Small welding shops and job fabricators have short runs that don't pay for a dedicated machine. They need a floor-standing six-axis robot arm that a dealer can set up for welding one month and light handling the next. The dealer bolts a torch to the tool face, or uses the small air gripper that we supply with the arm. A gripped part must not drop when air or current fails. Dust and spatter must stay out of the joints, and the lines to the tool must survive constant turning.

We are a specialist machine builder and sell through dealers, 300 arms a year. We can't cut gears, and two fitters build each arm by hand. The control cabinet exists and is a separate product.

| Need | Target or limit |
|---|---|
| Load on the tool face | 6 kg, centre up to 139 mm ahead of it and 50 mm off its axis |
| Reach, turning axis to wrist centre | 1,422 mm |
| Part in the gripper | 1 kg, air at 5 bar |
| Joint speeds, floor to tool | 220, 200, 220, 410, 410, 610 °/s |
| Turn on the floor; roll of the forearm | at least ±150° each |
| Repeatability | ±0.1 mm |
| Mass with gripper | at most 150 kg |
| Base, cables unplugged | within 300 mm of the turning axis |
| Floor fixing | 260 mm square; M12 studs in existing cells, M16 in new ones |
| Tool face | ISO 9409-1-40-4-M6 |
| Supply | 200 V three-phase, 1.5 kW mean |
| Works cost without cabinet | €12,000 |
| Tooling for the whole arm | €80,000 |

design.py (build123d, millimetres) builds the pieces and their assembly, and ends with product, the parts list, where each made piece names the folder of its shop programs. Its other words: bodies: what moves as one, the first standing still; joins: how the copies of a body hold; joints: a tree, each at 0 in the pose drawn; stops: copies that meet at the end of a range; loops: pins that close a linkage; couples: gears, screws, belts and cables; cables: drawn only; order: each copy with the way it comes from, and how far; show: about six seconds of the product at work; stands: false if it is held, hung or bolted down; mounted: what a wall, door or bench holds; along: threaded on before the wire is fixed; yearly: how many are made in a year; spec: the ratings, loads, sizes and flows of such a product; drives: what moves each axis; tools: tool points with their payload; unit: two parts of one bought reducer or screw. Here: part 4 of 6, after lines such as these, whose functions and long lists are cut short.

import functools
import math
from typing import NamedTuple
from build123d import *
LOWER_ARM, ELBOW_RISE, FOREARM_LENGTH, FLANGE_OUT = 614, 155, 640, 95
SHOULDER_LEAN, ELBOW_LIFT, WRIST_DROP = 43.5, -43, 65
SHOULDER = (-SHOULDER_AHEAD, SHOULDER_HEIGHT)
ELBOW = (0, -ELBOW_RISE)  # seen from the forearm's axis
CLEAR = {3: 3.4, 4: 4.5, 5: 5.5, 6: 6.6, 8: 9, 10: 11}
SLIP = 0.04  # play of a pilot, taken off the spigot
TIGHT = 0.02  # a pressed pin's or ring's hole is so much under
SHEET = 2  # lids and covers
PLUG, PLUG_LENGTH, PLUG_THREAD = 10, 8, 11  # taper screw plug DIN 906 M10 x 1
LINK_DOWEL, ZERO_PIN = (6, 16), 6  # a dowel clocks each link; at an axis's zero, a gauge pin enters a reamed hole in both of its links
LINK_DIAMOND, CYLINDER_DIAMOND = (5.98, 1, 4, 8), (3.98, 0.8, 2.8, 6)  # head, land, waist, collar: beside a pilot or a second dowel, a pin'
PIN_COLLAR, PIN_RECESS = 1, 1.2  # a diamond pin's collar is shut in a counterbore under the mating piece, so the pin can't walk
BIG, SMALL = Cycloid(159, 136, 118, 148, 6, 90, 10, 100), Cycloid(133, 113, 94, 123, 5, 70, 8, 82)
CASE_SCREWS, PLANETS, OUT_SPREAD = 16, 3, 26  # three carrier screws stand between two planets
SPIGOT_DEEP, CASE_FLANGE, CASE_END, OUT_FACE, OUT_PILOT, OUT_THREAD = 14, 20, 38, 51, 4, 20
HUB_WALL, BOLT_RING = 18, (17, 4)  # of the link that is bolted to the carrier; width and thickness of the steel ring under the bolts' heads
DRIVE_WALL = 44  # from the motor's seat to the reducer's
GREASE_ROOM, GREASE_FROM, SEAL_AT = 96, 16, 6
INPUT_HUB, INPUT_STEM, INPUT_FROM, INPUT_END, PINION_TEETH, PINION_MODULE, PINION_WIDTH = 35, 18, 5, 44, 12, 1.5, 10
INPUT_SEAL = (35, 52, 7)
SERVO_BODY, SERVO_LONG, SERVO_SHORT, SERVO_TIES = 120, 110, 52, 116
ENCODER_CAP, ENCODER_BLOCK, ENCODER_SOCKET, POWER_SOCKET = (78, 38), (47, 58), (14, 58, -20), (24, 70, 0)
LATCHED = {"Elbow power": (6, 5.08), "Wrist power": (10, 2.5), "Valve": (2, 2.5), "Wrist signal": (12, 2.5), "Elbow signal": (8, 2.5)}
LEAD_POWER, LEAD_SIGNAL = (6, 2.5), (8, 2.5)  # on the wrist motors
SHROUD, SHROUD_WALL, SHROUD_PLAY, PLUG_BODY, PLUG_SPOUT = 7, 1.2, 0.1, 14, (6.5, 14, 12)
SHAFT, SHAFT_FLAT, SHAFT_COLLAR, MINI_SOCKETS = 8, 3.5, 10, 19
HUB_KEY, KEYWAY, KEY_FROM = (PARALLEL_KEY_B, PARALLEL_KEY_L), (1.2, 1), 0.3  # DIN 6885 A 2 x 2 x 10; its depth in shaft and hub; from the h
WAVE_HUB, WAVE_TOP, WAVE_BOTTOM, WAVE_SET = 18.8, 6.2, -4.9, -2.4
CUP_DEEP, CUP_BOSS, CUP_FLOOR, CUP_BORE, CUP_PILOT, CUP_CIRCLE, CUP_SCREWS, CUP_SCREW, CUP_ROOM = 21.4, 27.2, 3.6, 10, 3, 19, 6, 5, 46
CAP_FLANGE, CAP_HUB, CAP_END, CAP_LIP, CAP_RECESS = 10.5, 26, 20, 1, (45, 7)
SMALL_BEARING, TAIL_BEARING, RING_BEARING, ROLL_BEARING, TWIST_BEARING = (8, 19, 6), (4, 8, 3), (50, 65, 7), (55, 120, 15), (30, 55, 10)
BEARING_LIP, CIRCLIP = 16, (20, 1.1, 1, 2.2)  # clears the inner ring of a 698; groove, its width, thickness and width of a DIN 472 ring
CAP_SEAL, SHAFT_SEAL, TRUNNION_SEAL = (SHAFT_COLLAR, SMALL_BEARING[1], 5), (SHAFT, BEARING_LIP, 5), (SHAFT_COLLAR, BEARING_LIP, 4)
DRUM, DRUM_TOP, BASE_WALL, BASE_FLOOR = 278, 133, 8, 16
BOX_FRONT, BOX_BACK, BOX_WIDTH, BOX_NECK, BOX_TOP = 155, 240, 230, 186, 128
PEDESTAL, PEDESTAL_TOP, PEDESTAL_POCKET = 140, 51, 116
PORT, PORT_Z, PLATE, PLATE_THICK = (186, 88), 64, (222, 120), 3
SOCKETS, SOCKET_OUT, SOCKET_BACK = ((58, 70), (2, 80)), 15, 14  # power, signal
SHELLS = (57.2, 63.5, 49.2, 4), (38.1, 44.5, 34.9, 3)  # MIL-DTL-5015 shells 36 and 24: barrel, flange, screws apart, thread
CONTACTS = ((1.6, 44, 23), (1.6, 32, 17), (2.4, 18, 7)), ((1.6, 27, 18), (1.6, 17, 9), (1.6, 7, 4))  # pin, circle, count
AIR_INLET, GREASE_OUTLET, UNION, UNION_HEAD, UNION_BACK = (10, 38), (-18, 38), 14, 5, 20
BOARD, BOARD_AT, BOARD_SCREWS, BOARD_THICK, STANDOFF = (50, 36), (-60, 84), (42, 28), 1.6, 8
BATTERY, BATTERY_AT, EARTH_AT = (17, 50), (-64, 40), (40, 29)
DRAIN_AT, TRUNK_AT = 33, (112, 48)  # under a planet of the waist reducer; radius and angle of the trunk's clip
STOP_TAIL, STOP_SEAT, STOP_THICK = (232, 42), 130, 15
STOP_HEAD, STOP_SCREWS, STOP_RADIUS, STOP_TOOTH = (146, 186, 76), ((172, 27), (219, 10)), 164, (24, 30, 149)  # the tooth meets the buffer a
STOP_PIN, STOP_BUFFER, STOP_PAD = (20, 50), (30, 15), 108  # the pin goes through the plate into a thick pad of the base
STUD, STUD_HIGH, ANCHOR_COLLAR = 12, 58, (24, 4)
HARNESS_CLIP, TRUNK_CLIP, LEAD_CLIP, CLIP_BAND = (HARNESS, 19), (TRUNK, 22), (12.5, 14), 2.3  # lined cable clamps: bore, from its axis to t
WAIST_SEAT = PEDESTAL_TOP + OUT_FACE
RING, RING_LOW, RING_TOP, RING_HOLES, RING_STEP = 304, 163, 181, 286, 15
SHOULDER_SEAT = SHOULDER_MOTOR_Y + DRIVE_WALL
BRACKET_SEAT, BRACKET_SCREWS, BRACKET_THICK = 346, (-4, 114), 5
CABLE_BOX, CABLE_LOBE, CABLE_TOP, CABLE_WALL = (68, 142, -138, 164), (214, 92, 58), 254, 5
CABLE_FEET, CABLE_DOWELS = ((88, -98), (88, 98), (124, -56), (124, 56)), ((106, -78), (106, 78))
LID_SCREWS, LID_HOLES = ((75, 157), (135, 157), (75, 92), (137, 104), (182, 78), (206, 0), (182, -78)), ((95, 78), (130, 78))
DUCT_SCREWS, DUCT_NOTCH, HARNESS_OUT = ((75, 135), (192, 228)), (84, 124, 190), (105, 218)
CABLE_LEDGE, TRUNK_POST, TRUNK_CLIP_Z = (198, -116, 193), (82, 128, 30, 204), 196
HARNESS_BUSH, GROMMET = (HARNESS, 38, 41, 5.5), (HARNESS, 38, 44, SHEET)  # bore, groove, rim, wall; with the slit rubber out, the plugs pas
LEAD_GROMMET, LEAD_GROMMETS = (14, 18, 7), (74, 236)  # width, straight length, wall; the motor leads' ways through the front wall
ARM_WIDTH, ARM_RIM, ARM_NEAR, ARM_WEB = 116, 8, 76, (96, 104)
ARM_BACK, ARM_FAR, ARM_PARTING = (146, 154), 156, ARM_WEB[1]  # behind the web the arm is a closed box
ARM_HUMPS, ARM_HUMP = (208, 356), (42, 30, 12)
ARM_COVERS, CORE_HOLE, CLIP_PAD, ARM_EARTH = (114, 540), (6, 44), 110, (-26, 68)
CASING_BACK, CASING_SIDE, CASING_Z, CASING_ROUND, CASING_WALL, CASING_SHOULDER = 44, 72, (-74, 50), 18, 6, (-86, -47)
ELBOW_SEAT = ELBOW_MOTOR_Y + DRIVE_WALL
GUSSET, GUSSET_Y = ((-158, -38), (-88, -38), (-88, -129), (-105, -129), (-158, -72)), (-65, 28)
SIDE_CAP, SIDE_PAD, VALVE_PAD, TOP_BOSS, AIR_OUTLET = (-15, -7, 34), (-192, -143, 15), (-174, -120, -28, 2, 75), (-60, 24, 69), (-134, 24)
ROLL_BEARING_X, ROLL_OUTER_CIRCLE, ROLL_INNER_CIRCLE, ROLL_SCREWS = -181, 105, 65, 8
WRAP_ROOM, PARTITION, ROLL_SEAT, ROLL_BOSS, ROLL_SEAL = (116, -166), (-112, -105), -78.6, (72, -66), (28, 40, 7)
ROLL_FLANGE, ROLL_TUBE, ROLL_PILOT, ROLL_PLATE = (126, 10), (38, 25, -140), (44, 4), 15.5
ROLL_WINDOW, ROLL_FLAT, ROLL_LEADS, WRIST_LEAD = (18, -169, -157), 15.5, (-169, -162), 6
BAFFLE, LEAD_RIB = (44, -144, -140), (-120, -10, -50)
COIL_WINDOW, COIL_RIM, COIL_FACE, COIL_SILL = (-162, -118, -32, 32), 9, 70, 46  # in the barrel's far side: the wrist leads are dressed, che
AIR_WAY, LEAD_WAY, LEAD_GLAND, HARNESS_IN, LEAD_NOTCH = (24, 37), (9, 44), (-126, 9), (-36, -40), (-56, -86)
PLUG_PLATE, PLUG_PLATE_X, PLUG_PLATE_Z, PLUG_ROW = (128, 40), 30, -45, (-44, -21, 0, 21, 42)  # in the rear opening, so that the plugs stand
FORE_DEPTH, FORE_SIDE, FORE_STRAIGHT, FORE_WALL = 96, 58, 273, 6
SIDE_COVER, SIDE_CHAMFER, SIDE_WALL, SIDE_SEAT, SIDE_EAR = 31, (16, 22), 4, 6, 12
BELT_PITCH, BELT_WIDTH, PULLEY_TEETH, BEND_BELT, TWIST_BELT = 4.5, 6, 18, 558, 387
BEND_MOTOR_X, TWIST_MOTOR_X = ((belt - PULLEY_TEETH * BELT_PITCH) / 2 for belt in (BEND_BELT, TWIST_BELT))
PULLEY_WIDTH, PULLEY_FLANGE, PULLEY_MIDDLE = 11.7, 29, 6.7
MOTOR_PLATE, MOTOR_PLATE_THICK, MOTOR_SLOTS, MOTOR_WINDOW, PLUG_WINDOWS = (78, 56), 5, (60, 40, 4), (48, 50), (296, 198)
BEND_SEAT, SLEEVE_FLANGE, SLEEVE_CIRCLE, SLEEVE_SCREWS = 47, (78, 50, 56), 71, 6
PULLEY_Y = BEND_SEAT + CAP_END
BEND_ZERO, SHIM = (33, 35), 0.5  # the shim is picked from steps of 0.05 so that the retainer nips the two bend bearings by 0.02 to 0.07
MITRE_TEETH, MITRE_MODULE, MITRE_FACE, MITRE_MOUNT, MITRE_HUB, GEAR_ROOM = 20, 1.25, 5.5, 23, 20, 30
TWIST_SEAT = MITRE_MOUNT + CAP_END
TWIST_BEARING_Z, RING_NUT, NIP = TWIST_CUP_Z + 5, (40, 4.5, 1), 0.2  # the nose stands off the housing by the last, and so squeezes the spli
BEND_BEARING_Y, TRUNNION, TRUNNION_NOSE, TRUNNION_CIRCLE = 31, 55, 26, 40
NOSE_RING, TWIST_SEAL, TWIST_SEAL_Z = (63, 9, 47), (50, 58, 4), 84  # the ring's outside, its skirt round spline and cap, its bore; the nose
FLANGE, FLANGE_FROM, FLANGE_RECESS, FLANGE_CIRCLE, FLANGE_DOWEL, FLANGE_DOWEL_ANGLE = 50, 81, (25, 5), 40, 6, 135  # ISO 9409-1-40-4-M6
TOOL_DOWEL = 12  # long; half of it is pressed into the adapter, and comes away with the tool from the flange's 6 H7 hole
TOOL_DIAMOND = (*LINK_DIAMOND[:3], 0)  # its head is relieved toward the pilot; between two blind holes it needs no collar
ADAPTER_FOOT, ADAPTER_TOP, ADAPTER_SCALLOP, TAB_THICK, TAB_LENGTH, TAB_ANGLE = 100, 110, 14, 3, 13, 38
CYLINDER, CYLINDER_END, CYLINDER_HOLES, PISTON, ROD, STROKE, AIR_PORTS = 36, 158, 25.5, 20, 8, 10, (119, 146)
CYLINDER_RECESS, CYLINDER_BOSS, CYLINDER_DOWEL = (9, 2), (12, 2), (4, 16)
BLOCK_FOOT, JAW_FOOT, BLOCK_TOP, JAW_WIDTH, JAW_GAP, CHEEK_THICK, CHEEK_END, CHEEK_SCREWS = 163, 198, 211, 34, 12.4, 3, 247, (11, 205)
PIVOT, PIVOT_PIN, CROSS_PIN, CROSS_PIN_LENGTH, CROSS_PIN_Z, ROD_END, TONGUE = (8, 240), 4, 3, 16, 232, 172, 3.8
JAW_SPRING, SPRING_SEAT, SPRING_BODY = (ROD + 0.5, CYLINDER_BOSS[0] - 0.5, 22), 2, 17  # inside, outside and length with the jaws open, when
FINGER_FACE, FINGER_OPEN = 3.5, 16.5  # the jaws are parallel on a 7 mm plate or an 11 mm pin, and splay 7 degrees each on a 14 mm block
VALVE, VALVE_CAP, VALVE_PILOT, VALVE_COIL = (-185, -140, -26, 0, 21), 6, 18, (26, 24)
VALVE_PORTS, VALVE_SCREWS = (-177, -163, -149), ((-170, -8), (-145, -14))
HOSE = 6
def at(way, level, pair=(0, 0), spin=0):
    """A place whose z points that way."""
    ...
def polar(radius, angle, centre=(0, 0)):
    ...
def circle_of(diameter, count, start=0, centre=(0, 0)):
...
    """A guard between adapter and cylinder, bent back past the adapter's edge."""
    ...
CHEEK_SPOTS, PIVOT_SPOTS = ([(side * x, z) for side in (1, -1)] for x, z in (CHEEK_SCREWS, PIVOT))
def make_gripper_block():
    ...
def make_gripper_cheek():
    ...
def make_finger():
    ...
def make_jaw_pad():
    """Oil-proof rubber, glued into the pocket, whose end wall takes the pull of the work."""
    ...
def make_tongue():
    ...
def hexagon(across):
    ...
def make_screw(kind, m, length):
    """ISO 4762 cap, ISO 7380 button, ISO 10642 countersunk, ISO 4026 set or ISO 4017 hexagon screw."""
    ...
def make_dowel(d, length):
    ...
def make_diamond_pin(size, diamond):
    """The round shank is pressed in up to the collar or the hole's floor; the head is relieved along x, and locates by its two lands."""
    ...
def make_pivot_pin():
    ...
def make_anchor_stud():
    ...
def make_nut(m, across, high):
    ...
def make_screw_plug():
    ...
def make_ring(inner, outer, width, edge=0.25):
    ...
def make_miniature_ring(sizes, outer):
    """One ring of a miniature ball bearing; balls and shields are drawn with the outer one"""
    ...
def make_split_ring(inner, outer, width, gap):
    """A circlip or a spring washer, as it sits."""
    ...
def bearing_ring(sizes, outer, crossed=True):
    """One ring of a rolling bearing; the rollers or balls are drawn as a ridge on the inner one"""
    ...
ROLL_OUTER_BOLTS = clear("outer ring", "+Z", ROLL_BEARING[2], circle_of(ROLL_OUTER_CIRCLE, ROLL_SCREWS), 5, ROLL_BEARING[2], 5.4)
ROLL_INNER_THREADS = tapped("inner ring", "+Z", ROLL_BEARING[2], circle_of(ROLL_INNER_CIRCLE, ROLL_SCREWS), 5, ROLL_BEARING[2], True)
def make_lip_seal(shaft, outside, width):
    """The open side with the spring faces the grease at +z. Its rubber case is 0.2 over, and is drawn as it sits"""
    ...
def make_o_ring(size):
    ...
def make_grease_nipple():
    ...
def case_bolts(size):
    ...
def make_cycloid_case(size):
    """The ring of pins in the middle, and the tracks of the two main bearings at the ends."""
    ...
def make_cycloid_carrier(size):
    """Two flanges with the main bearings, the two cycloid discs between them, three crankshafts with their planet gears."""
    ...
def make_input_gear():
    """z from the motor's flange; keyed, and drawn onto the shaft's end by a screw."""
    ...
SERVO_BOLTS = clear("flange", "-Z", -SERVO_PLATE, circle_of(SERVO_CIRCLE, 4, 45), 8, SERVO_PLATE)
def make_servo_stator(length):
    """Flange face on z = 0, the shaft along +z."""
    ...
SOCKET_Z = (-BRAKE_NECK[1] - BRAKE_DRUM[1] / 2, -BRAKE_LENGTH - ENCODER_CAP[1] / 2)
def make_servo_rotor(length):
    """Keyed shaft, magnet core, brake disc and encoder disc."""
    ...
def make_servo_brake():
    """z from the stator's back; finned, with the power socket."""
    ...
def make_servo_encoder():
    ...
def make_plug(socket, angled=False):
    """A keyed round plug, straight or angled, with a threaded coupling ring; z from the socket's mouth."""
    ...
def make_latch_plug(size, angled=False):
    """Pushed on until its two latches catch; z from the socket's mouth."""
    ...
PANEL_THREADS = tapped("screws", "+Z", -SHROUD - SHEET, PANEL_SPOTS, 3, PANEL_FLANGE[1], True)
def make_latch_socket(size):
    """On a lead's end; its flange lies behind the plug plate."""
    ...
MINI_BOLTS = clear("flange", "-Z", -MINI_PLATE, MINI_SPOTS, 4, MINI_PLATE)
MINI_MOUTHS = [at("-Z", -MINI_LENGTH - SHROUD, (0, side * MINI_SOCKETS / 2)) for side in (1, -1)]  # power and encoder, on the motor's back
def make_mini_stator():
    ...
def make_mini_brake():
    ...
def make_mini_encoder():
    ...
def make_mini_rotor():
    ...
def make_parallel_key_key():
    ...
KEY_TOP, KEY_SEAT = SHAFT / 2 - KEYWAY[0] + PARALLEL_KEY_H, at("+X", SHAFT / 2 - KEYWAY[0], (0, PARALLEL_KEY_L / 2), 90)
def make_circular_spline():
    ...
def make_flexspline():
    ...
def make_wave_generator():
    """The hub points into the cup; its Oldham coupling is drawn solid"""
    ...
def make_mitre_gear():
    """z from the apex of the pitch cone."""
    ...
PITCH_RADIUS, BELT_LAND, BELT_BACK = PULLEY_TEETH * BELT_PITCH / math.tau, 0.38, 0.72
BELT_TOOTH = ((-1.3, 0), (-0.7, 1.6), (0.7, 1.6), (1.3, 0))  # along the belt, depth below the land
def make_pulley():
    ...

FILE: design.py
def make_belt(length):
    """Round two equal pulleys, the first at the origin, the second along x."""
    run, half = (length - PULLEY_TEETH * BELT_PITCH) / 2, length / 2

    def spot(s, r):
        back, s = divmod(s, half)
        x, y = (s, r) if s < run else polar(r, 90 - math.degrees((s - run) / PITCH_RADIUS), (run, 0))
        return (run - x, -y) if back else (x, y)
    inside = [spot((k + 0.5) * BELT_PITCH + u, PITCH_RADIUS - BELT_LAND - depth) for k in range(round(length / BELT_PITCH)) for u, depth in BELT_TOOTH]
    with BuildPart() as belt:
        slab("Z", -BELT_WIDTH / 2, BELT_WIDTH / 2, Face(stadium((0, 0), (run, 0), 2 * (PITCH_RADIUS + BELT_BACK)).outer_wire(), [Wire.make_polygon(inside)]))
    return belt.part


SOCKET_FLANGE = 3


def make_socket(n):
    """The power socket (0) or the signal socket (1), fitted from behind the plate."""
    barrel, flange, apart, m = SHELLS[n]
    with BuildPart() as socket:
        slab("Z", 0, -SOCKET_FLANGE, pierced(outline(*corners(flange, flange), radius=4), (CLEAR[m], corners(apart, apart))))
        rod("Z", -SOCKET_BACK, SOCKET_OUT, barrel)
        rod("Z", SOCKET_OUT, 4, barrel - 4, mode=Mode.SUBTRACT)
        slab("Z", 4, SOCKET_OUT - 1, oblong(-1.5, 1.5, barrel / 2 - 4, barrel / 2 - 1))
        for pin, circle, count in CONTACTS[n]:
            rod("Z", 4, 8 + 2 * pin, pin, *circle_of(circle, count))  # the thick earth pins lead
    return socket.part


UNION_PORT = plugged("port", "+Z", UNION_HEAD, (0, 0), PLUG_LENGTH + 2, True)


def make_union():
    """Through the connector plate: a port outside, a push-in socket inside."""
    with BuildPart() as union:
        slab("Z", 0, UNION_HEAD, hexagon(17))
        rod("Z", 0, -UNION_BACK, UNION)
        rod("Z", -UNION_BACK, 10 - UNION_BACK, HOSE, mode=Mode.SUBTRACT)
        rod("Z", 0, -UNION_BACK, 4, mode=Mode.SUBTRACT)
        drill(UNION_PORT)
    return union.part


def make_standoff():
    with BuildPart() as standoff:
        slab("Z", 0, STANDOFF, hexagon(5.5))
        rod("Z", 0, -PLATE_THICK, 3)
        rod("Z", STANDOFF, STANDOFF - 6, 3, mode=Mode.SUBTRACT)
    return standoff.part


def make_earth_lug():
    with BuildPart() as lug:
        slab("Z", 0, 1, pierced(stadium((0, 0), (8, 0), 8), (4.3, [(0, 0)])))
        rod("X", 7, 16, 5, (0, 2.5))
    return lug.part


def make_battery():
    return turned_piece([(0, -BATTERY[1] / 2), (BATTERY[0], -BATTERY[1] / 2, 1), (BATTERY[0], BATTERY[1] / 2, 1), (0, BATTERY[1] / 2)])


def make_clip(bore_, reach, m=5, band=CLIP_BAND):
    """A clamp on z = 0: its loop lies along y, its screw stands at x = reach."""
    with BuildPart() as clip:
        rod("Y", -6, 6, bore_ + 2 * band, (0, bore_ / 2 + band))
        slab("Y", -6, 6, oblong(0, reach + 6, 0, 2))
        rod("Y", -6, 6, bore_, (0, bore_ / 2 + band), mode=Mode.SUBTRACT)
        drill(clear("screw", "+Z", 2, [(reach, 0)], m, 2))
    return clip.part


def make_grommet(inside, groove, rim, wall):
    return turned_piece([(inside, -2, 0.8), (rim, -2, 0.8), (rim, 0), (groove, 0), (groove, wall), (rim, wall), (rim, wall + 2, 0.8), (inside, wall + 2, 0.8)])


def make_lead_grommet():
    """An oval grommet, long in y; z from the wall's outer face."""
    width, length, wall = LEAD_GROMMET
    ends = (0, -length / 2), (0, length / 2)
    with BuildPart() as grommet:
        for start, end, more in ((2, 0, 4), (0, -wall, 0), (-wall, -wall - 2, 4)):
            slab("Z", start, end, stadium(*ends, width + more))
        slab("Z", 2, -wall - 2, stadium(*ends, width - 6), Mode.SUBTRACT)
    return grommet.part


def make_window_bush():
    """Lines the roll shaft's window, and grips the two wrist leads."""
    with BuildPart() as bush:
        slab("Y", -ROLL_FLAT, -ROLL_TUBE[1] / 2, roll_window())
        slab("Y", -ROLL_FLAT, -ROLL_FLAT - 2, roll_window(4), rounds=1)
        rod("Y", 0, -ROLL_TUBE[0], WRIST_LEAD, *[(0, z) for z in ROLL_LEADS], mode=Mode.SUBTRACT)
    return bush.part


def make_lead_fork():
    """A shrunk boot, in which a wrist lead parts for the two motors."""
    return turned_piece([(WRIST_LEAD, -10), (WRIST_LEAD + 2, -10), (WRIST_LEAD + 6, 2), (WRIST_LEAD + 6, 10), (WRIST_LEAD + 4, 10), (WRIST_LEAD + 4, 2)])


def make_gland():
    with BuildPart() as gland:
        turn([(0, -6), (8, -6, 0.5), (8, 0), (9, 0), (9, 5), (10.5, 5), (10.5, 12, 2), (0, 12)])
        slab("Z", 0, 3, hexagon(11))
        rod("Z", -6, 12, 4, mode=Mode.SUBTRACT)
    return gland.part


VALVE_Z = VALVE[4] / 2
VALVE_THREADS = [tapped("supply and exhausts", "-Y", VALVE[2], [(x, VALVE_Z) for x in VALVE_PORTS], 5, 5, True), tapped("outlets", "+Y", VALVE[3], [(x, VALVE_Z) for x in (VALVE_PORTS[1] - 14, VALVE_PORTS[1] + 7)], 5, 5, True)]
VALVE_BOLTS = clear("screws", "+Z", VALVE[4], VALVE_SCREWS, 3, VALVE[4])


def make_valve():
    with BuildPart() as valve:
        slab("Z", 0, VALVE[4], oblong(*VALVE[:4], 1.5))
        drill(*VALVE_THREADS, VALVE_BOLTS)
    return valve.part


def make_valve_cap():
    with BuildPart() as cap:
        slab("X", VALVE[0], VALVE[0] - VALVE_CAP, oblong(*VALVE[2:4], 0, VALVE[4], 1.5), rounds=1)
    return cap.part


def make_valve_coil():
    """Pilot block, coil and the coil's nut."""
    x, middle = VALVE[1] + VALVE_PILOT, (VALVE[2] + VALVE[3]) / 2
    with BuildPart() as coil:
        slab("X", VALVE[1], x, oblong(*VALVE[2:4], 0, VALVE[4], 1.5), rounds=1)
        slab("X", x, x + VALVE_COIL[0], oblong(VALVE[2] + 1, VALVE[3] - 1, 0, VALVE_COIL[1], 2))
        turn([(0, 0), (9, 0), (9, 3), (15, 3, 0.5), (15, 10, 1), (0, 10)], at("+X", x + VALVE_COIL[0], (middle, VALVE_Z)))
    return coil.part


FITTING_END = 16


def make_fitting(thread, length, across):
    """A push-in fitting for 6 mm hose."""
    with BuildPart() as fitting:
        turn([(0, -length), (thread, -length, 0.3), (thread, 0), (10, 0), (10, FITTING_END - 2), (11, FITTING_END - 2), (11, FITTING_END), (HOSE, FITTING_END), (HOSE, 6), (0, 6)])
        slab("Z", 0, 5, hexagon(across))
        rod("Z", -length, 6, thread / 2, mode=Mode.SUBTRACT)
    return fitting.part


def make_silencer():
    with BuildPart() as silencer:
        turn([(0, -4), (5, -4, 0.4), (5, 3), (8, 3), (5.5, 11, 0.8), (0, 11)])
        slab("Z", 0, 3, hexagon(9))
    return silencer.part


Y_STEM, Y_LEAN, Y_LENGTH, Y_SPREAD = 14, 50, 50, 6
Y_FRAME = Pos(0, 0, Y_STEM) * Rot(0, Y_LEAN, 0)


def make_y_fitting():
    with BuildPart() as fitting:
        turn([(0, -8), (10, -8, 0.6), (10, 0), (12, 0), (12, Y_STEM + 3, 2), (0, Y_STEM + 3)])
        slab("Z", 0, 6, hexagon(14))
        turn([(0, -2), (11, -2), (11, 22), (13, 22), (13, 32), (0, 32)], Y_FRAME)
        for side in (-1, 1):
            turn([(0, 28), (13.5, 28, 3), (13.5, Y_LENGTH, 0.5), (HOSE, Y_LENGTH), (HOSE, Y_LENGTH - 8), (0, Y_LENGTH - 8)], Y_FRAME * Pos(side * Y_SPREAD, 0, 0))
        rod("Z", -8, Y_STEM + 1, 4, mode=Mode.SUBTRACT)
        rod("Z", -8, 2, HOSE, mode=Mode.SUBTRACT)
        with Locations(Y_FRAME):
            rod("Z", 0, 35, 3.5, mode=Mode.SUBTRACT)
            rod("X", -Y_SPREAD, Y_SPREAD, 3, (0, 34), mode=Mode.SUBTRACT)
            rod("Z", 33, Y_LENGTH, 3.5, (-Y_SPREAD, 0), (Y_SPREAD, 0), mode=Mode.SUBTRACT)
    return fitting.part


def make_blank_tail():
    """Shuts the Y fitting's spare branch; z from the branch's mouth."""
    with BuildPart() as tail:
        rod("Z", -8, 15, HOSE + 2 * TIGHT)
        turn([(0, 0), (10, 0, 2), (10, 55, 2), (5, 55), (5, 77, 1), (0, 77)], Pos(0, 0, 13) * Rot(0, 14, 0))
    return tail.part


CYLINDER_PORTS = tapped("ports", "-X", -CYLINDER / 2, [(0, z) for z in AIR_PORTS], 5, 5, True)
ROD_THREAD, UNIT_THREADS = tapped("rod end", "+Z", ROD_END, [(0, 0)], 4, 8), tapped("block screws", "+Z", CYLINDER_END, UNIT_SPOTS, 4, 9)
PISTON_Z = AIR_PORTS[1] - 3


def make_cylinder():
    with BuildPart() as body:
        slab("Z", CYLINDER_FOOT, CYLINDER_END, octagon(CYLINDER, 2))
        with Locations(*[(x, y, (CYLINDER_FOOT + CYLINDER_END) / 2) for x in (-7, 7) for y in (-CYLINDER / 2, CYLINDER / 2)]):
            Box(3.5, 7, CYLINDER_END - CYLINDER_FOOT, mode=Mode.SUBTRACT)  # sensor grooves
        turn([(0, AIR_PORTS[0] - 2), (PISTON - 8, AIR_PORTS[0] - 2), (PISTON - 8, PISTON_Z - 8 - STROKE), (PISTON, PISTON_Z - 8 - STROKE), (PISTON, PISTON_Z), (PISTON - 6, PISTON_Z), (PISTON - 6, AIR_PORTS[1] + 2), (ROD + 0.06, AIR_PORTS[1] + 2),
              (ROD + 0.06, CYLINDER_END), (0, CYLINDER_END)], mode=Mode.SUBTRACT)
        rod("X", -CYLINDER / 2, -3, 2.5, *CYLINDER_PORTS.spots, mode=Mode.SUBTRACT)
        turn([(ROD + 0.06, CYLINDER_END), (CYLINDER_BOSS[0] - SLIP, CYLINDER_END), (CYLINDER_BOSS[0] - SLIP, CYLINDER_END + CYLINDER_BOSS[1], 0.3), (ROD + 0.06, CYLINDER_END + CYLINDER_BOSS[1])])
        bore(Seat("centring recess", "-Z", CYLINDER_FOOT, (0, 0), *CYLINDER_RECESS))
        drill(CYLINDER_PORTS, UNIT_THREADS, clear("screws", "+Z", CYLINDER_END, CYLINDER_SPOTS, 4, CYLINDER_END - CYLINDER_FOOT), reamed("dowel", "-Z", CYLINDER_FOOT, UNIT_SPOTS, CYLINDER_DOWEL[0], 6))
    return body.part


def make_piston_rod():
    return turned_piece([(0, PISTON_Z - 8), (PISTON - 0.06, PISTON_Z - 8), (PISTON - 0.06, PISTON_Z), (ROD, PISTON_Z), (ROD, ROD_END, 0.3), (0, ROD_END)], ROD_THREAD)


THROTTLE_MOUTH = Vector(19, 0, 7)


def make_throttle(needle=True):
    """A swivel elbow, with or without the throttle's needle."""
    top = [(7, 13), (7, 16), (3, 16), (3, 18), (5.5, 18), (5.5, 22, 0.5), (0, 22)] if needle else [(0, 13)]
    with BuildPart() as throttle:
        turn([(0, -4), (5, -4, 0.4), (5, 0), (10, 0), (10, 13, 1), *top])
        turn([(0, 0), (8, 0), (8, 6), (10.5, 7), (10.5, THROTTLE_MOUTH.X), (HOSE, THROTTLE_MOUTH.X), (HOSE, 10), (0, 10)], at("+X", 0, (0, THROTTLE_MOUTH.Z)))
        rod("Z", -4, THROTTLE_MOUTH.Z + 2, 2.5, mode=Mode.SUBTRACT)
        rod("X", 0, 11, 2, (0, THROTTLE_MOUTH.Z), mode=Mode.SUBTRACT)
    return throttle.part


TIE_X, TIE_WIDTH = 200, 2.5


def make_lead_tie():
    """Bundles a motor's two leads."""
    ends = (-3.75, 0), (3.75, 0)
    with BuildPart() as tie:
        slab("Z", -TIE_WIDTH / 2, TIE_WIDTH / 2, stadium(*ends, 11))
        slab("Z", -TIE_WIDTH / 2, TIE_WIDTH / 2, stadium(*ends, 9), Mode.SUBTRACT)
        slab("Y", -5, -9, oblong(-2.5, 2.5, -2.25, 2.25))
    return tie.part


def make_cable_tie():
    def loop(t):
        y, z, (wide, high) = FORE_SIDE + SIDE_COVER + t, FORE_DEPTH / 2 + t, SIDE_CHAMFER
        return outline((y, wide - z), (y, z - wide), (y - high, z), (14, z + HOSE + 0.5), (-2, z + HOSE + 0.5), (high - y, z), (-y, z - wide), (-y, wide - z), (high - y, -z), (y - high, -z))
    with BuildPart() as tie:
        slab("X", 0, TIE_WIDTH, loop(1.1))
        slab("X", 0, TIE_WIDTH, loop(0), Mode.SUBTRACT)
        slab("Y", -FORE_SIDE - SIDE_COVER - 0.5, -FORE_SIDE - SIDE_COVER - 4, oblong(-1, TIE_WIDTH + 1, 20, 25))
    return tie.part


# ---------------------------------------------------------------- places

WORLD = Location()
ARM = Pos(SHOULDER[0], 0, SHOULDER[1]) * Rot(0, SHOULDER_LEAN, 0)
CASING = ARM * Pos(0, 0, LOWER_ARM) * Rot(0, ELBOW_LIFT, 0) * Pos(0, 0, ELBOW_RISE)
FOREARM = CASING * Pos(-FOREARM_LENGTH, 0, 0)
WRIST = FOREARM * Rot(0, 90 - WRIST_DROP, 0) * Rot(180, 0, 0)
PANEL = at("+X", BOX_BACK)
BOARD_PLACE = PANEL * at("-Z", -STANDOFF, BOARD_AT)
BATTERY_CLIP = PANEL * at("-Z", 0, BATTERY_AT, -90)
UNIONS = [PANEL * at("+Z", PLATE_THICK, spot) for spot in (AIR_INLET, GREASE_OUTLET)]
DRAIN_FITTING = WAIST_DRAIN.places()[0]
TRUNK_CLIPS = [at("+Z", BASE_FLOOR, polar(*TRUNK_AT), TRUNK_AT[1] + 180), at("-Y", TRUNK_LIFT, (TRUNK_AT[0], TRUNK_CLIP_Z), 180)]
LEAD_CLIP_AT = CASING * at("-Y", LEAD_RIB[1], LEAD_RIB[::2], -90)
EARTH_LUGS = [PANEL * at("-Z", 0, EARTH_AT), ARM * at("+Y", ARM_WEB[1], ARM_EARTH, -50)]
CASES = [at("-Z", WAIST_SEAT), at("+Y", SHOULDER_SEAT, SHOULDER), CASING * at("+Y", ELBOW_SEAT, ELBOW)]
CARRIERS = [CASES[0], ARM * at("+Y", SHOULDER_SEAT), ARM * at("+Y", ELBOW_SEAT, TIP)]
SERVOS = [case * Pos(0, 0, -DRIVE_WALL) * Rot(0, 0, spin) for case, spin in zip(CASES, (-90, 0, 90))]
SERVO_BACKS = [servo * Pos(0, 0, -length) for servo, length in zip(SERVOS, (SERVO_LONG, SERVO_LONG, SERVO_SHORT))]
POWER_PLUGS = [back * at("+X", POWER_SOCKET[1], (POWER_SOCKET[2], SOCKET_Z[0]), spin) for back, spin in zip(SERVO_BACKS, (90, 0, 0))]
ENCODER_PLUGS = [back * at("+X", ENCODER_SOCKET[1], (ENCODER_SOCKET[2], SOCKET_Z[1]), spin) for back, spin in zip(SERVO_BACKS, (90, 0, 0))]
SPLINES = [CASING * at("+X", ROLL_SEAT), FOREARM * at("-Y", -BEND_SEAT), WRIST * at("-Z", TWIST_SEAT, spin=15)]
CUPS = [SPLINES[0], WRIST * at("+Y", BEND_SEAT), WRIST * at("-Z", TWIST_SEAT)]
MESH = (WRIST_DROP - 90 + 180 / MITRE_TEETH) % (360 / MITRE_TEETH)  # a tooth of one mitre gear meets a gap of the other
WAVES = [*SPLINES[:2], CUPS[2] * Rot(0, 0, MESH)]
MINI_PLATES = [FOREARM * at("-Y", -FORE_SIDE, (BEND_MOTOR_X, 0)), FOREARM * at("+Y", FORE_SIDE, (TWIST_MOTOR_X, 0))]
MINIS = [SPLINES[0] * at("-Z", ROLL_PLATE, spin=-90), *MINI_PLATES]
MINI_ROTORS = [SPLINES[0] * at("-Z", ROLL_PLATE), *(plate * Rot(0, 0, -90) for plate in MINI_PLATES)]
MINI_PLUGS = [[motor * mouth for mouth in MINI_MOUTHS] for motor in MINIS]
NEAR, FAR, TRUNNION_AT, ROLL_AXIS = FOREARM * at("-Y", 0), FOREARM * at("+Y", 0), WRIST * at("-Y", 0), CASING * at("+X", 0)
PULLEYS = [place * Pos(x, 0, PULLEY_Y) for place, motor in ((NEAR, BEND_MOTOR_X), (FAR, TWIST_MOTOR_X)) for x in (motor, 0)]
MITRES = [FAR, WAVES[2] * at("-Z", TWIST_SEAT)]
HUB_KEYS = [*(pulley * Pos(0, 0, KEY_FROM) for pulley in PULLEYS), *(gear * Pos(0, 0, MITRE_KEY) for gear in MITRES)]
END_WASHERS = [*(pulley * Pos(0, 0, PULLEY_WIDTH) for pulley in PULLEYS[1::2]), *(gear * at("-Z", MITRE_NOSE) for gear in MITRES)]
SMALL_BEARINGS = [*(place * Pos(0, 0, CAP_BEARING) for place in SPLINES[1:]), *(TRUNNION_AT * Pos(0, 0, z) for z in (MITRE_MOUNT, PULLEY_Y - SMALL_BEARING[2]))]
TAIL_BEARINGS = [cup * Pos(0, 0, TAIL_END) for cup in CUPS[1:]]
LINK_DOWELS = [ROLL_AXIS * at("-Z", ROLL_FACE + ROLL_FLANGE[1], COLLAR_DOWEL), at("+Z", RING_TOP - LINK_DOWEL[1] / 2, CABLE_DOWELS[0])]
# Each diamond pin is set with its relief toward the carrier's pilot, or toward the cable box's round dowel.
DIAMOND_PINS = [at("+Z", PEDESTAL_TOP - LINK_DOWEL[1] / 2, dowel_spot(BIG), -360 / PLANETS), *(ARM * holes.places(PIN_RECESS - LINK_DOWEL[1] / 2)[0] * Rot(0, 0, -360 / PLANETS) for holes in ARM_DOWELS),
                at("+Z", RING_TOP - LINK_DOWEL[1] / 2, CABLE_DOWELS[1], 90)]
BOLT_RINGS = [ARM * at("+Y", ROOT_BOLTS.level), ARM * at("+Y", TIP_BOLTS.level, TIP)]
RING_BEARINGS = [NEAR * Pos(0, 0, BEND_BEARING_Y), FAR * Pos(0, 0, FAR_BEARING_Y)]
ROLL_BEARING_AT = CASING * at("-X", ROLL_BEARING_X)
SIDE_COVERS = [place * Pos(0, 0, FORE_SIDE) for place in (NEAR, FAR)]
REAR_COVER_AT, VALVE_AT, HOOD_AT = CASING * at("+X", CASING_BACK), CASING * Pos(0, 0, VALVE_PAD[4]), Pos(0, 0, CABLE_TOP + SHEET)
PLUG_PLATE_AT = CASING * at("+X", PLUG_PLATE_X, (0, PLUG_PLATE_Z))
PANEL_MOUTHS = {use: PLUG_PLATE_AT * at("+Z", SHEET + SHROUD, (y, 0), 90) for use, y in zip(LATCHED, PLUG_ROW)}
FORK_X = 352
LEAD_FORKS = [FOREARM * at("-X", FORK_X, (0, z)) for z in (-7, 7)]
HALVES = [WRIST, WRIST * Rot(0, 0, 180)]
CHEEKS = [half * at("-Y", -JAW_GAP / 2) for half in HALVES]
FINGERS = [half * at("-Y", 0, PIVOT, -FINGER_OPEN) for half in HALVES]
CHECK_FITTING = VALVE_AT * VALVE_THREADS[0].places()[1]
VALVE_ELBOWS = [VALVE_AT * p * Rot(0, 0, spin) for p, spin in zip(VALVE_THREADS[1].places(), (180, 216))]
THROTTLES = [WRIST * p * Rot(0, 0, -135) for p in CYLINDER_PORTS.places()]
Y_FITTING, GLAND = (CASING * at("+Z", VALVE_PAD[4], spot) for spot in (AIR_OUTLET, LEAD_GLAND))
Y_ENDS = [Y_FITTING * Y_FRAME * Pos(side * Y_SPREAD, 0, Y_LENGTH) for side in (1, -1)]
SCREW_PLUGS = [UNIONS[1] * UNION_PORT.places()[0], CROSS_WAY.places()[0], *(ARM * drain.places()[0] for drain in ARM_DRAINS)]
HARNESS_BUSHES = [at("-Y", CABLE_BOX[3] - 0.45, HARNESS_OUT), CASING * at("-Y", CASING_SIDE, HARNESS_IN)]
GROMMETS = [ARM * at("+Y", ARM_FAR, centre) for centre in ((0, 0), TIP)]
OVAL_GROMMETS = [CASING * at("+X", GUSSET[1][0], LEAD_NOTCH), *(at("-X", CABLE_BOX[0], (y, LEAD_GROMMETS[1])) for y in (LEAD_GROMMETS[0], -LEAD_GROMMETS[0]))]
LEAD_TIES = [Plane((-26, -110.5, 369.5), x_dir=(1, 0.35, 0), z_dir=(0.35, -1, 0.15)).location, CASING * Pos(-75.25, -57.5, -118)]
NIPPLES = [WAIST_GREASE.places()[0], SHOULDER_GREASE.places()[0], CASING * ELBOW_GREASE.places()[0], CASING * ROLL_PORTS[0].places()[0]]
AXES = ("waist", "shoulder", "elbow")


def on(frame, holes, lift=0):
    return [frame * place for place in holes.places(lift)]


def spots_on(frame, way, level, spots):
    return [frame * at(way, level, p) for p in spots]


CAP, BUTTON, SUNK, SET, HEX = "ISO4762", "ISO7380", "ISO10642", "ISO4026", "ISO4017"

LOCK_WASHER = (4.1, 7.6, 0.9, 0.6)
# Each set of screws: its standard, thread, length, the body that carries it, and its places
SCREWS = {
    "connector plate": (BUTTON, 5, 12, "base", on(WORLD, named(BASE_HOLES, "plate screws"), PLATE_THICK)),
    **{f"{use} socket": (CAP, shell_[3], 6, "base", spots_on(PANEL, "-Z", -SOCKET_FLANGE, spots)) for use, shell_, spots in zip(("power", "signal"), SHELLS, SOCKET_SPOTS)},
    "shelf": (CAP, 4, 12, "base", on(Pos(0, 0, SHELF_SEAT), SHELF_BOLTS)),
    "earth": (BUTTON, 4, 10, "base", spots_on(PANEL, "+Z", PLATE_THICK, [EARTH_AT])),
    "arm earth": (CAP, 4, 8, "lower arm", on(ARM, ARM_EARTH_SCREW, 1 + LOCK_WASHER[2])),
    **{f"{body} clip": (CAP, 5, 10, body, [clip * Pos(TRUNK_CLIP[1], 0, 2)]) for body, clip in zip(("base", "turret"), TRUNK_CLIPS)},
    "board": (CAP, 3, 6, "base", spots_on(BOARD_PLACE, "+Z", BOARD_THICK, corners(*BOARD_SCREWS))),
    "battery clip": (CAP, 3, 5, "base", spots_on(PANEL, "-Z", -2, [CLIP_SPOT])),
    "waist stop": (CAP, 8, 25, "base", on(Pos(0, 0, STOP_SEAT), STOP_HOLES[0])),
    "waist carrier": (CAP, 10, 35, "base", on(WORLD, CARRIER_BOLTS)),
    "shoulder carrier": (CAP, 10, 35, "lower arm", on(ARM, ROOT_BOLTS, BOLT_RING[1])),
    "elbow carrier": (CAP, 8, 35, "lower arm", on(ARM, TIP_BOLTS, BOLT_RING[1])),
    **{f"{axis} case": (CAP, size.case_screw, 30, body, on(case, case_bolts(size))) for axis, body, case, size in zip(AXES, ("turret", "turret", "casing"), CASES, (BIG, BIG, SMALL))},
    **{f"{axis} motor": (CAP, 8, 25, body, on(servo, SERVO_BOLTS)) for axis, body, servo in zip(AXES, ("turret", "turret", "casing"), SERVOS)},
    **{f"{axis} gear": (CAP, 6, 60, f"{axis} rotor", [servo * Pos(0, 0, DRIVE_WALL + INPUT_END)]) for axis, servo in zip(AXES, SERVOS)},
    "bracket": (CAP, 10, 20, "turret", on(Pos(0, 0, BRACKET_SEAT), BRACKET_HOLES)),
    "cable box": (CAP, 6, 16, "turret", on(WORLD, BOX_FEET)),
    "lid": (CAP, 5, 12, "turret", spots_on(HOOD_AT, "+Z", 0, LID_SCREWS)),
    "hood": (CAP, 5, 16, "turret", on(HOOD_AT, HOOD_HOLES)),
    "duct plate": (BUTTON, 5, 10, "turret", on(WORLD, named(CABLE_BOX_HOLES, "duct plate screws"), SHEET)),
    "harness clips": (CAP, 5, 10, "lower arm", on(ARM, ARM_CLIPS, 2)),
    "harness cover": (BUTTON, 5, 10, "lower arm", on(ARM, named(ARM_HOLES, "cover screws"), SHEET)),
    "plug plate": (CAP, 4, 10, "casing", on(CASING, PLUG_PLATE_THREADS, SHEET)),
    "lead sockets": (CAP, 3, 6, "casing", [place for mouth in PANEL_MOUTHS.values() for place in on(mouth, PANEL_THREADS, SHEET)]),
    "coil cover": (BUTTON, 4, 10, "casing", on(CASING, COIL_THREADS, SHEET)),
    "lead clip": (CAP, 5, 10, "casing", on(CASING, LEAD_CLIP_SCREW, 2)),
    **{f"roll {name} plug": (BUTTON, 6, 8, "casing", on(CASING, port)) for name, port in (("bearing", ROLL_GREASE), ("outlet", ROLL_PORTS[1]))},
    **{f"wrist plugs {k}": (SET, 6, 6, "wrist", on(WRIST, port)) for k, port in enumerate(WRIST_PORTS)},
    "roll bearing": (CAP, 5, 20, "casing", on(ROLL_BEARING_AT, ROLL_OUTER_BOLTS)),
    "roll shaft": (CAP, 5, 16, "forearm", on(ROLL_AXIS, ROLL_INNER_BOLTS)),
    "roll spline": (CAP, 3, 20, "casing", on(SPLINES[0], ROLL_PLATE_BOLTS)),
    "bend spline": (CAP, 3, 16, "forearm", on(SPLINES[1], CAP_BOLTS)),
    "twist spline": (CAP, 3, 16, "wrist", on(SPLINES[2], CAP_BOLTS)),
    **{f"{axis} cup": (CAP, CUP_SCREW, 16, body, spots_on(cup, "+Z", CUP_FLOOR + SHEET - CUP_DEEP, CUP_SPOTS)) for axis, body, cup in zip(("roll", "bend", "twist"), ("forearm", "wrist", "flange"), CUPS)},
    **{f"{axis} motor": (CAP, 4, length, body, on(motor, MINI_BOLTS)) for axis, body, motor, length in zip(("roll", "bend", "twist"), ("casing", "forearm", "forearm"), MINIS, (12, 10, 10))},
    **{f"{axis} wave": (SET, 3, 5, body, [wave * at(way, seat + 5, (0, WAVE_SET)) for way, seat in (("+X", SHAFT_FLAT), ("+Y", SHAFT / 2))]) for axis, body, wave in zip(("roll", "bend", "twist"), ("roll rotor", "bend shaft", "twist shaft"), WAVES)},
    **{f"{body} pulley": (SET, 3, 5, body, [pulley * at(way, level, (0, PULLEY_MIDDLE)) for way, level in (("+X", KEY_TOP + 5), ("-Y", -seat - 5))])
       for body, pulley, seat in zip(("bend rotor", "bend shaft", "twist rotor", "cross shaft"), PULLEYS, (SHAFT_FLAT, SHAFT / 2) * 2)},
    **{f"end screw {n}": (CAP, 3, 8, body, [washer * Pos(0, 0, SHEET)]) for n, (body, washer) in enumerate(zip(("bend shaft", "cross shaft", "cross shaft", "twist shaft"), END_WASHERS), 1)},
    "rear cover": (CAP, 5, 20, "casing", on(REAR_COVER_AT, REAR_HOLES)),
    "elbow plate": (BUTTON, 4, 8, "casing", on(CASING, named(CASING_HOLES, "plate screws"), SHEET)),
    "valve": (CAP, 3, 25, "casing", on(VALVE_AT, VALVE_BOLTS)),
    **{name: (CAP, 6, length, "forearm", [FOREARM * at("-X", seat.level + seat.depth, seat.centre) for seat in seats]) for name, length, seats in (("collar", 25, COLLAR_FACED), ("sunk collar", 20, COLLAR_SUNK))},
    "roll dog": (BUTTON, 4, 8, "forearm", on(FOREARM, named(FORE_HOLES, "dog screws"), SHEET)),
    "sleeve": (CAP, 3, 12, "forearm", on(NEAR, SLEEVE_BOLTS)),
    "retainer": (CAP, 3, 8, "forearm", spots_on(FAR, "+Z", FORE_SIDE + SHEET, SLEEVE_SPOTS)),
    **{f"{axis} plate": (CAP, 4, 12, "forearm", spots_on(plate, "+Z", MOTOR_PLATE_THICK, corners(*MOTOR_SLOTS[:2]))) for axis, plate in zip(("bend", "twist"), MINI_PLATES)},
    **{f"{side} cover": (CAP, 4, 12, "forearm", on(cover, SIDE_HOLES)) for side, cover in zip(("near", "far"), SIDE_COVERS)},
    "trunnion": (CAP, 4, 20, "wrist", on(TRUNNION_AT, TRUNNION_BOLTS)),
    "nose": (CAP, 4, 35, "wrist", on(WRIST, NOSE_BOLTS)),
    "adapter": (HEX, 6, 12, "flange", [WRIST * at("+Z", ADAPTER_FOOT, spot, 90 * k + 30) for k, spot in enumerate(TOOL_SPOTS)]),
    "cylinder": (CAP, 4, 60, "flange", spots_on(WRIST, "+Z", BLOCK_FOOT, CYLINDER_SPOTS)),
    "block": (CAP, 4, 12, "flange", spots_on(WRIST, "+Z", BLOCK_FOOT, UNIT_SPOTS)),
    **{f"{side} cheek": (SUNK, 3, 8, "flange", spots_on(cheek, "+Z", CHEEK_THICK - 0.09, CHEEK_SPOTS)) for side, cheek in zip(("far", "near"), CHEEKS)},
}
SCREW_WORD = {CAP: "Cap screw", BUTTON: "Button screw", SUNK: "Countersunk screw", SET: "Set screw", HEX: "Hexagon screw"}


def screw_name(kind, m, length):
    return f"{SCREW_WORD[kind]} M{m}x{length}"


def screws(*size):
    return [place * make_screw(*size) for row in SCREWS.values() if row[:3] == size for place in row[4]]


def each(places, piece):
    return [place * piece for place in places]


if __name__ == "__main__":
    assembly = Compound(children=[
        WORLD * make_base(),  # Base-1
        *each(spots_on(WORLD, "-Z", 0, ANCHOR_HOLES.spots), make_anchor_stud()),  # Anchor stud
        *each(ANCHOR_HOLES.places(), make_anchor_bush()),  # Anchor bush
        *each(ANCHOR_HOLES.places(ANCHOR_COLLAR[1]), make_nut(STUD, 18, 10.8)),  # Anchor nut
        Pos(0, 0, STOP_SEAT) * make_waist_stop(),  # Waist stop-1
        Pos(STOP_RADIUS, 0, STOP_SEAT + STOP_THICK + STOP_BUFFER[1] - STOP_PIN[1]) * make_dowel(*STOP_PIN),  # Stop pin-1
        Pos(STOP_RADIUS, 0, STOP_SEAT + STOP_THICK) * make_ring(STOP_PIN[0] - 0.5, *STOP_BUFFER, 0.5),  # Stop buffer-1
        *each(LINK_DOWELS, make_dowel(*LINK_DOWEL)),  # Link dowel
        *each(DIAMOND_PINS, make_diamond_pin(LINK_DOWEL, LINK_DIAMOND)),  # Diamond pin
        DRAIN_FITTING * make_fitting(PLUG, PLUG_LENGTH, 12),  # Drain fitting-1
        *each(SCREW_PLUGS, make_screw_plug()),  # Screw plug
        *each(TRUNK_CLIPS, make_clip(*TRUNK_CLIP)),  # Trunk clip
        Pos(0, 0, SHELF_SEAT) * make_trunk_shelf(),  # Trunk shelf-1
        PANEL * make_connector_plate(),  # Connector plate-1
        PANEL * at("+Z", 0, SOCKETS[0]) * make_socket(0),  # Power socket-1
        PANEL * at("+Z", 0, SOCKETS[1]) * make_socket(1),  # Signal socket-1
        *each(UNIONS, make_union()),  # Bulkhead union
        *each(spots_on(PANEL, "-Z", 0, (AIR_INLET, GREASE_OUTLET)), make_nut(UNION, 21, 7)),  # Bulkhead nut
        *each(EARTH_LUGS, make_earth_lug()),  # Earth lug
        *each([lug * Pos(0, 0, 1) for lug in EARTH_LUGS], make_split_ring(*LOCK_WASHER)),  # Lock washer
        EARTH_LUGS[0] * Pos(0, 0, 1 + LOCK_WASHER[2]) * make_nut(4, 7, 3.2),  # Earth nut-1
        *each(spots_on(PANEL, "-Z", 0, BOARD_SPOTS), make_standoff()),  # Standoff
        BOARD_PLACE * make_battery_board(),  # Battery board-1
        BATTERY_CLIP * at("+Y", 0, (0, BATTERY[0] / 2 + 1)) * make_battery(),  # Battery-1
        BATTERY_CLIP * make_clip(BATTERY[0], CLIP_SPOT[1] - BATTERY_AT[1], 3, 1),  # Battery clip-1
        WORLD * make_turret(),  # Turret-1
        Pos(0, 0, BRACKET_SEAT) * make_transport_bracket(),  # Transport bracket-1
        WORLD * make_cable_box(),  # Cable box-1
        Pos(0, 0, CABLE_TOP) * make_cable_box_lid(),  # Cable box lid-1
        HOOD_AT * make_duct_hood(),  # Duct hood-1
        at("-Y", CABLE_BOX[2]) * make_duct_plate(),  # Duct plate-1
        *each(HARNESS_BUSHES, make_grommet(*HARNESS_BUSH)),  # Harness bush
        PLUG_PLATE_AT * make_plug_plate(),  # Plug plate-1
        PANEL_MOUTHS["Elbow power"] * make_latch_socket(LATCHED["Elbow power"]),  # Elbow power socket-1
        PANEL_MOUTHS["Elbow power"] * make_latch_plug(LATCHED["Elbow power"]),  # Elbow power plug-1
        PANEL_MOUTHS["Wrist power"] * make_latch_socket(LATCHED["Wrist power"]),  # Wrist power socket-1
        PANEL_MOUTHS["Wrist power"] * make_latch_plug(LATCHED["Wrist power"]),  # Wrist power plug-1
        PANEL_MOUTHS["Valve"] * make_latch_socket(LATCHED["Valve"]),  # Valve socket-1
        PANEL_MOUTHS["Valve"] * make_latch_plug(LATCHED["Valve"]),  # Valve plug-1
        PANEL_MOUTHS["Wrist signal"] * make_latch_socket(LATCHED["Wrist signal"]),  # Wrist signal socket-1
        PANEL_MOUTHS["Wrist signal"] * make_latch_plug(LATCHED["Wrist signal"]),  # Wrist signal plug-1
        PANEL_MOUTHS["Elbow signal"] * make_latch_socket(LATCHED["Elbow signal"]),  # Elbow signal socket-1
        PANEL_MOUTHS["Elbow signal"] * make_latch_plug(LATCHED["Elbow signal"]),  # Elbow signal plug-1
        *each([plugs[0] for plugs in MINI_PLUGS], make_latch_plug(LEAD_POWER, True)),  # Lead power plug
        *each([plugs[1] for plugs in MINI_PLUGS], make_latch_plug(LEAD_SIGNAL, True)),  # Lead signal plug
        *each(LEAD_FORKS, make_lead_fork()),  # Lead fork
        *each(CASES[:2], make_cycloid_case(BIG)),  # Large reducer case
        *each(CARRIERS[:2], make_cycloid_carrier(BIG)),  # Large reducer carrier
        *each(SERVOS[:2], make_input_gear()),  # Large reducer input gear
        *each([case * Pos(0, 0, -SPIGOT_DEEP / 2) for case in CASES[:2]], make_o_ring(BIG)),  # Large O-ring
        CASES[2] * make_cycloid_case(SMALL),  # Elbow reducer case-1
        CARRIERS[2] * make_cycloid_carrier(SMALL),  # Elbow reducer carrier-1
        SERVOS[2] * make_input_gear(),  # Elbow reducer input gear-1
        CASES[2] * Pos(0, 0, -SPIGOT_DEEP / 2) * make_o_ring(SMALL),  # Elbow O-ring-1
        *each([servo * Pos(0, 0, SEAL_AT) for servo in SERVOS], make_lip_seal(*INPUT_SEAL)),  # Input seal
        *each(NIPPLES, make_grease_nipple()),  # Grease nipple
        *each(SERVOS[:2], make_servo_stator(SERVO_LONG)),  # Large motor stator
        *each(SERVOS[:2], make_servo_rotor(SERVO_LONG)),  # Large motor rotor
        *each(SERVO_BACKS[:2], make_servo_brake()),  # Large motor brake
        *each(SERVO_BACKS[:2], make_servo_encoder()),  # Large motor encoder
        SERVOS[2] * make_servo_stator(SERVO_SHORT),  # Elbow motor stator-1
        SERVOS[2] * make_servo_rotor(SERVO_SHORT),  # Elbow motor rotor-1
        SERVO_BACKS[2] * make_servo_brake(),  # Elbow motor brake-1
        SERVO_BACKS[2] * make_servo_encoder(),  # Elbow motor encoder-1
        POWER_PLUGS[1] * make_plug(POWER_SOCKET),  # Power plug-1
        ENCODER_PLUGS[1] * make_plug(ENCODER_SOCKET),  # Encoder plug-1
        *each(POWER_PLUGS[::2], make_plug(POWER_SOCKET, True)),  # Angled power plug
        *each(ENCODER_PLUGS[::2], make_plug(ENCODER_SOCKET, True)),  # Angled encoder plug
        ARM * make_lower_arm(),  # Lower arm-1
        ARM * at("-Y", ARM_FAR + SHEET) * make_harness_cover(),  # Harness cover-1
        ARM * at("-Y", ARM_FAR + SHEET) * make_elbow_cover(),  # Elbow cover-1
        BOLT_RINGS[0] * make_shoulder_bolt_ring(),  # Shoulder bolt ring-1
        BOLT_RINGS[1] * make_elbow_bolt_ring(),  # Elbow bolt ring-1
        *each(GROMMETS, make_grommet(*GROMMET)),  # Grommet
        *each(spots_on(ARM, "+Y", CLIP_PAD, [(0, z) for z in ARM_HUMPS]), make_clip(*HARNESS_CLIP)),  # Harness clip
        CASING * make_elbow_casing(),  # Elbow casing-1
        REAR_COVER_AT * make_rear_cover(),  # Rear cover-1
        CASING * at("-Y", GUSSET_Y[0]) * make_elbow_plate(),  # Elbow plate-1
        CASING * at("-Y", COIL_FACE + SHEET) * make_coil_cover(),  # Coil cover-1
        *each(OVAL_GROMMETS, make_lead_grommet()),  # Lead grommet
        LEAD_CLIP_AT * make_clip(*LEAD_CLIP),  # Lead clip-1
        GLAND * make_gland(),  # Cable gland-1
        ROLL_BEARING_AT * turned_piece(bearing_ring(ROLL_BEARING, True), ROLL_OUTER_BOLTS),  # Roll bearing outer ring-1
        ROLL_BEARING_AT * turned_piece(bearing_ring(ROLL_BEARING, False), ROLL_INNER_THREADS),  # Roll bearing inner ring-1
        ROLL_AXIS * make_roll_shaft(),  # Roll shaft-1
        ROLL_AXIS * make_window_bush(),  # Window bush-1
        ROLL_AXIS * Pos(0, 0, ROLL_SEAL_X) * make_lip_seal(*ROLL_SEAL),  # Roll seal-1
        SPLINES[0] * make_roll_motor_plate(),  # Roll motor plate-1
        *each(SPLINES[:2], make_circular_spline()),  # Circular spline 80
        *each(CUPS[:2], make_flexspline()),  # Flexspline 80
        *each(WAVES[:2], make_wave_generator()),  # Wave generator 80
        SPLINES[2] * make_circular_spline(),  # Circular spline 50-1
        CUPS[2] * make_flexspline(),  # Flexspline 50-1
        WAVES[2] * make_wave_generator(),  # Wave generator 50-1
        *each([cup * Pos(0, 0, CUP_FLOOR - CUP_DEEP) for cup in CUPS], make_cup_washer()),  # Cup washer
        *each(MINIS, make_mini_stator()),  # Wrist motor stator
        *each(MINI_ROTORS, make_mini_rotor()),  # Wrist motor rotor
        *each(MINIS, make_mini_brake()),  # Wrist motor brake
        *each(MINIS, make_mini_encoder()),  # Wrist motor encoder
        FOREARM * make_forearm(),  # Forearm-1

        FOREARM * at("-Y", -DOG_FLAT) * make_roll_dog(),  # Roll dog-1
        *each(SIDE_COVERS, make_side_cover()),  # Side cover
        FOREARM * Pos(TIE_X, 0, 0) * make_cable_tie(),  # Cable tie-1
        *each(LEAD_TIES, make_lead_tie()),  # Lead tie
        *each(MINI_PLATES, make_motor_plate()),  # Motor plate
        *each(PULLEYS, make_pulley()),  # Pulley
        PULLEYS[1] * Pos(0, 0, PULLEY_MIDDLE) * make_belt(BEND_BELT),  # Bend belt-1
        PULLEYS[3] * Pos(0, 0, PULLEY_MIDDLE) * make_belt(TWIST_BELT),  # Twist belt-1
        NEAR * make_bend_sleeve(),  # Bend sleeve-1
        *each(SPLINES[1:], make_bearing_cap()),  # Bearing cap
        *each(RING_BEARINGS, turned_piece(bearing_ring(RING_BEARING, True, False))),  # Bend bearing outer ring
        *each(RING_BEARINGS, turned_piece(bearing_ring(RING_BEARING, False, False))),  # Bend bearing inner ring
        FAR * Pos(0, 0, FORE_SIDE) * make_bearing_retainer(),  # Bearing retainer-1
        FAR * Pos(0, 0, FORE_SIDE - SHIM) * make_ring(RING_BEARING[1] - 5, RING_BEARING[1] - 0.2, SHIM, 0.05),  # Shim ring-1
        *each(SMALL_BEARINGS, make_miniature_ring(SMALL_BEARING, True)),  # Shaft bearing outer ring
        *each(SMALL_BEARINGS, make_miniature_ring(SMALL_BEARING, False)),  # Shaft bearing inner ring
        *each(TAIL_BEARINGS, make_miniature_ring(TAIL_BEARING, True)),  # Tail bearing outer ring
        *each(TAIL_BEARINGS, make_miniature_ring(TAIL_BEARING, False)),  # Tail bearing inner ring
        *each([cap * Pos(0, 0, CAP_BEARING - CIRCLIP[2]) for cap in SPLINES[1:]], make_split_ring(CIRCLIP[0] - 2 * CIRCLIP[3], CIRCLIP[0], CIRCLIP[2], 5)),  # Bore circlip
        *each([cap * at("-Z", CAP_RECESS[1] + CAP_SEAL[2]) for cap in SPLINES[1:]], make_lip_seal(*CAP_SEAL)),  # Cap seal
        SPLINES[0] * at("-Z", PLATE_SEAL_END) * make_lip_seal(*SHAFT_SEAL),  # Shaft seal-1
        TRUNNION_AT * at("-Z", TRUNNION_SEAL_Y) * make_lip_seal(*TRUNNION_SEAL),  # Trunnion seal-1
        WAVES[1] * make_bend_shaft(),  # Bend shaft-1
        WAVES[2] * make_twist_shaft(),  # Twist shaft-1
        FAR * make_cross_shaft(),  # Cross shaft-1
        *each(MITRES, make_mitre_gear()),  # Mitre gear
        *each([hub * KEY_SEAT for hub in HUB_KEYS], make_parallel_key_key()),  # Parallel key
        *each(END_WASHERS, make_end_washer()),  # End washer
        TRUNNION_AT * make_trunnion(),  # Trunnion-1
        WRIST * make_wrist_housing(),  # Wrist housing-1
        WRIST * make_wrist_nose(),  # Wrist nose-1
        WRIST * make_nose_ring(),  # Nose ring-1
        WRIST * Pos(0, 0, TWIST_BEARING_Z) * turned_piece(bearing_ring(TWIST_BEARING, True)),  # Twist bearing outer ring-1
        WRIST * Pos(0, 0, TWIST_BEARING_Z) * turned_piece(bearing_ring(TWIST_BEARING, False)),  # Twist bearing inner ring-1
        WRIST * at("-Z", TWIST_SEAL_Z + TWIST_SEAL[2]) * make_lip_seal(*TWIST_SEAL),  # Flange seal-1
        WRIST * make_ring_nut(),  # Ring nut-1
        WRIST * make_tool_flange(),  # Tool flange-1
        WRIST * at("+Z", FLANGE_OUT - TOOL_DOWEL / 2, DOWEL_SPOT, FLANGE_DOWEL_ANGLE) * make_diamond_pin((FLANGE_DOWEL, TOOL_DOWEL), TOOL_DIAMOND),  # Tool dowel-1
        WRIST * make_tool_adapter(),  # Tool adapter-1
        WRIST * at("+Z", ADAPTER_TOP - CYLINDER_DOWEL[1] / 2, UNIT_SPOTS[0], -45) * make_diamond_pin(CYLINDER_DOWEL, CYLINDER_DIAMOND),  # Cylinder dowel-1
        WRIST * Pos(0, 0, ADAPTER_TOP) * make_hose_tab(),  # Hose tab-1
        WRIST * make_cylinder(),  # Gripper cylinder-1
        WRIST * make_piston_rod(),  # Piston rod-1
        *each(THROTTLES, make_throttle()),  # Throttle
        WRIST * make_gripper_block(),  # Gripper block-1
        *each(CHEEKS, make_gripper_cheek()),  # Gripper cheek
        *each(FINGERS, make_finger()),  # Finger
        *each(FINGERS, make_jaw_pad()),  # Jaw pad
        *each(spots_on(WRIST, "+Y", JAW_GAP / 2 + CHEEK_THICK, PIVOT_SPOTS), make_pivot_pin()),  # Pivot pin
        WRIST * make_tongue(),  # Tongue-1
        WRIST * Pos(0, 0, ROD_END + SPRING_SEAT) * make_ring(*JAW_SPRING[:2], JAW_SPRING[2] - 0.2),  # Jaw spring-1
        WRIST * at("+Y", -CROSS_PIN_LENGTH / 2, (0, CROSS_PIN_Z)) * make_dowel(CROSS_PIN, CROSS_PIN_LENGTH),  # Cross pin-1
        VALVE_AT * make_valve(),  # Valve-1
        VALVE_AT * make_valve_coil(),  # Valve coil-1
        VALVE_AT * make_valve_cap(),  # Valve cap-1
        *each(on(VALVE_AT, VALVE_THREADS[0])[::2], make_silencer()),  # Silencer
        CHECK_FITTING * make_fitting(5, 4, 10),  # Check fitting-1
        *each(VALVE_ELBOWS, make_throttle(False)),  # Hose fitting
        Y_FITTING * make_y_fitting(),  # Y fitting-1
        Y_ENDS[1] * make_blank_tail(),  # Blank tail-1
        *screws(CAP, 3, 5),  # Cap screw M3x5
        *screws(CAP, 3, 6),  # Cap screw M3x6
        *screws(CAP, 3, 8),  # Cap screw M3x8
        *screws(CAP, 3, 12),  # Cap screw M3x12
        *screws(CAP, 3, 16),  # Cap screw M3x16
        *screws(CAP, 3, 20),  # Cap screw M3x20
        *screws(CAP, 3, 25),  # Cap screw M3x25
        *screws(CAP, 4, 6),  # Cap screw M4x6
        *screws(CAP, 4, 8),  # Cap screw M4x8
        *screws(CAP, 4, 10),  # Cap screw M4x10
        *screws(CAP, 4, 12),  # Cap screw M4x12
        *screws(CAP, 4, 20),  # Cap screw M4x20
        *screws(CAP, 4, 35),  # Cap screw M4x35
        *screws(CAP, 4, 60),  # Cap screw M4x60
        *screws(CAP, 5, 10),  # Cap screw M5x10
        *screws(CAP, 5, 12),  # Cap screw M5x12
        *screws(CAP, 5, 16),  # Cap screw M5x16
        *screws(CAP, 5, 20),  # Cap screw M5x20
        *screws(CAP, 5, 30),  # Cap screw M5x30
        *screws(CAP, 6, 16),  # Cap screw M6x16
        *screws(CAP, 6, 20),  # Cap screw M6x20
        *screws(CAP, 6, 25),  # Cap screw M6x25
        *screws(CAP, 6, 30),  # Cap screw M6x30
        *screws(CAP, 6, 60),  # Cap screw M6x60
        *screws(CAP, 8, 25),  # Cap screw M8x25
        *screws(CAP, 8, 35),  # Cap screw M8x35
        *screws(CAP, 10, 20),  # Cap screw M10x20
        *screws(CAP, 10, 35),  # Cap screw M10x35
        *screws(BUTTON, 4, 8),  # Button screw M4x8
        *screws(BUTTON, 4, 10),  # Button screw M4x10
        *screws(BUTTON, 5, 10),  # Button screw M5x10
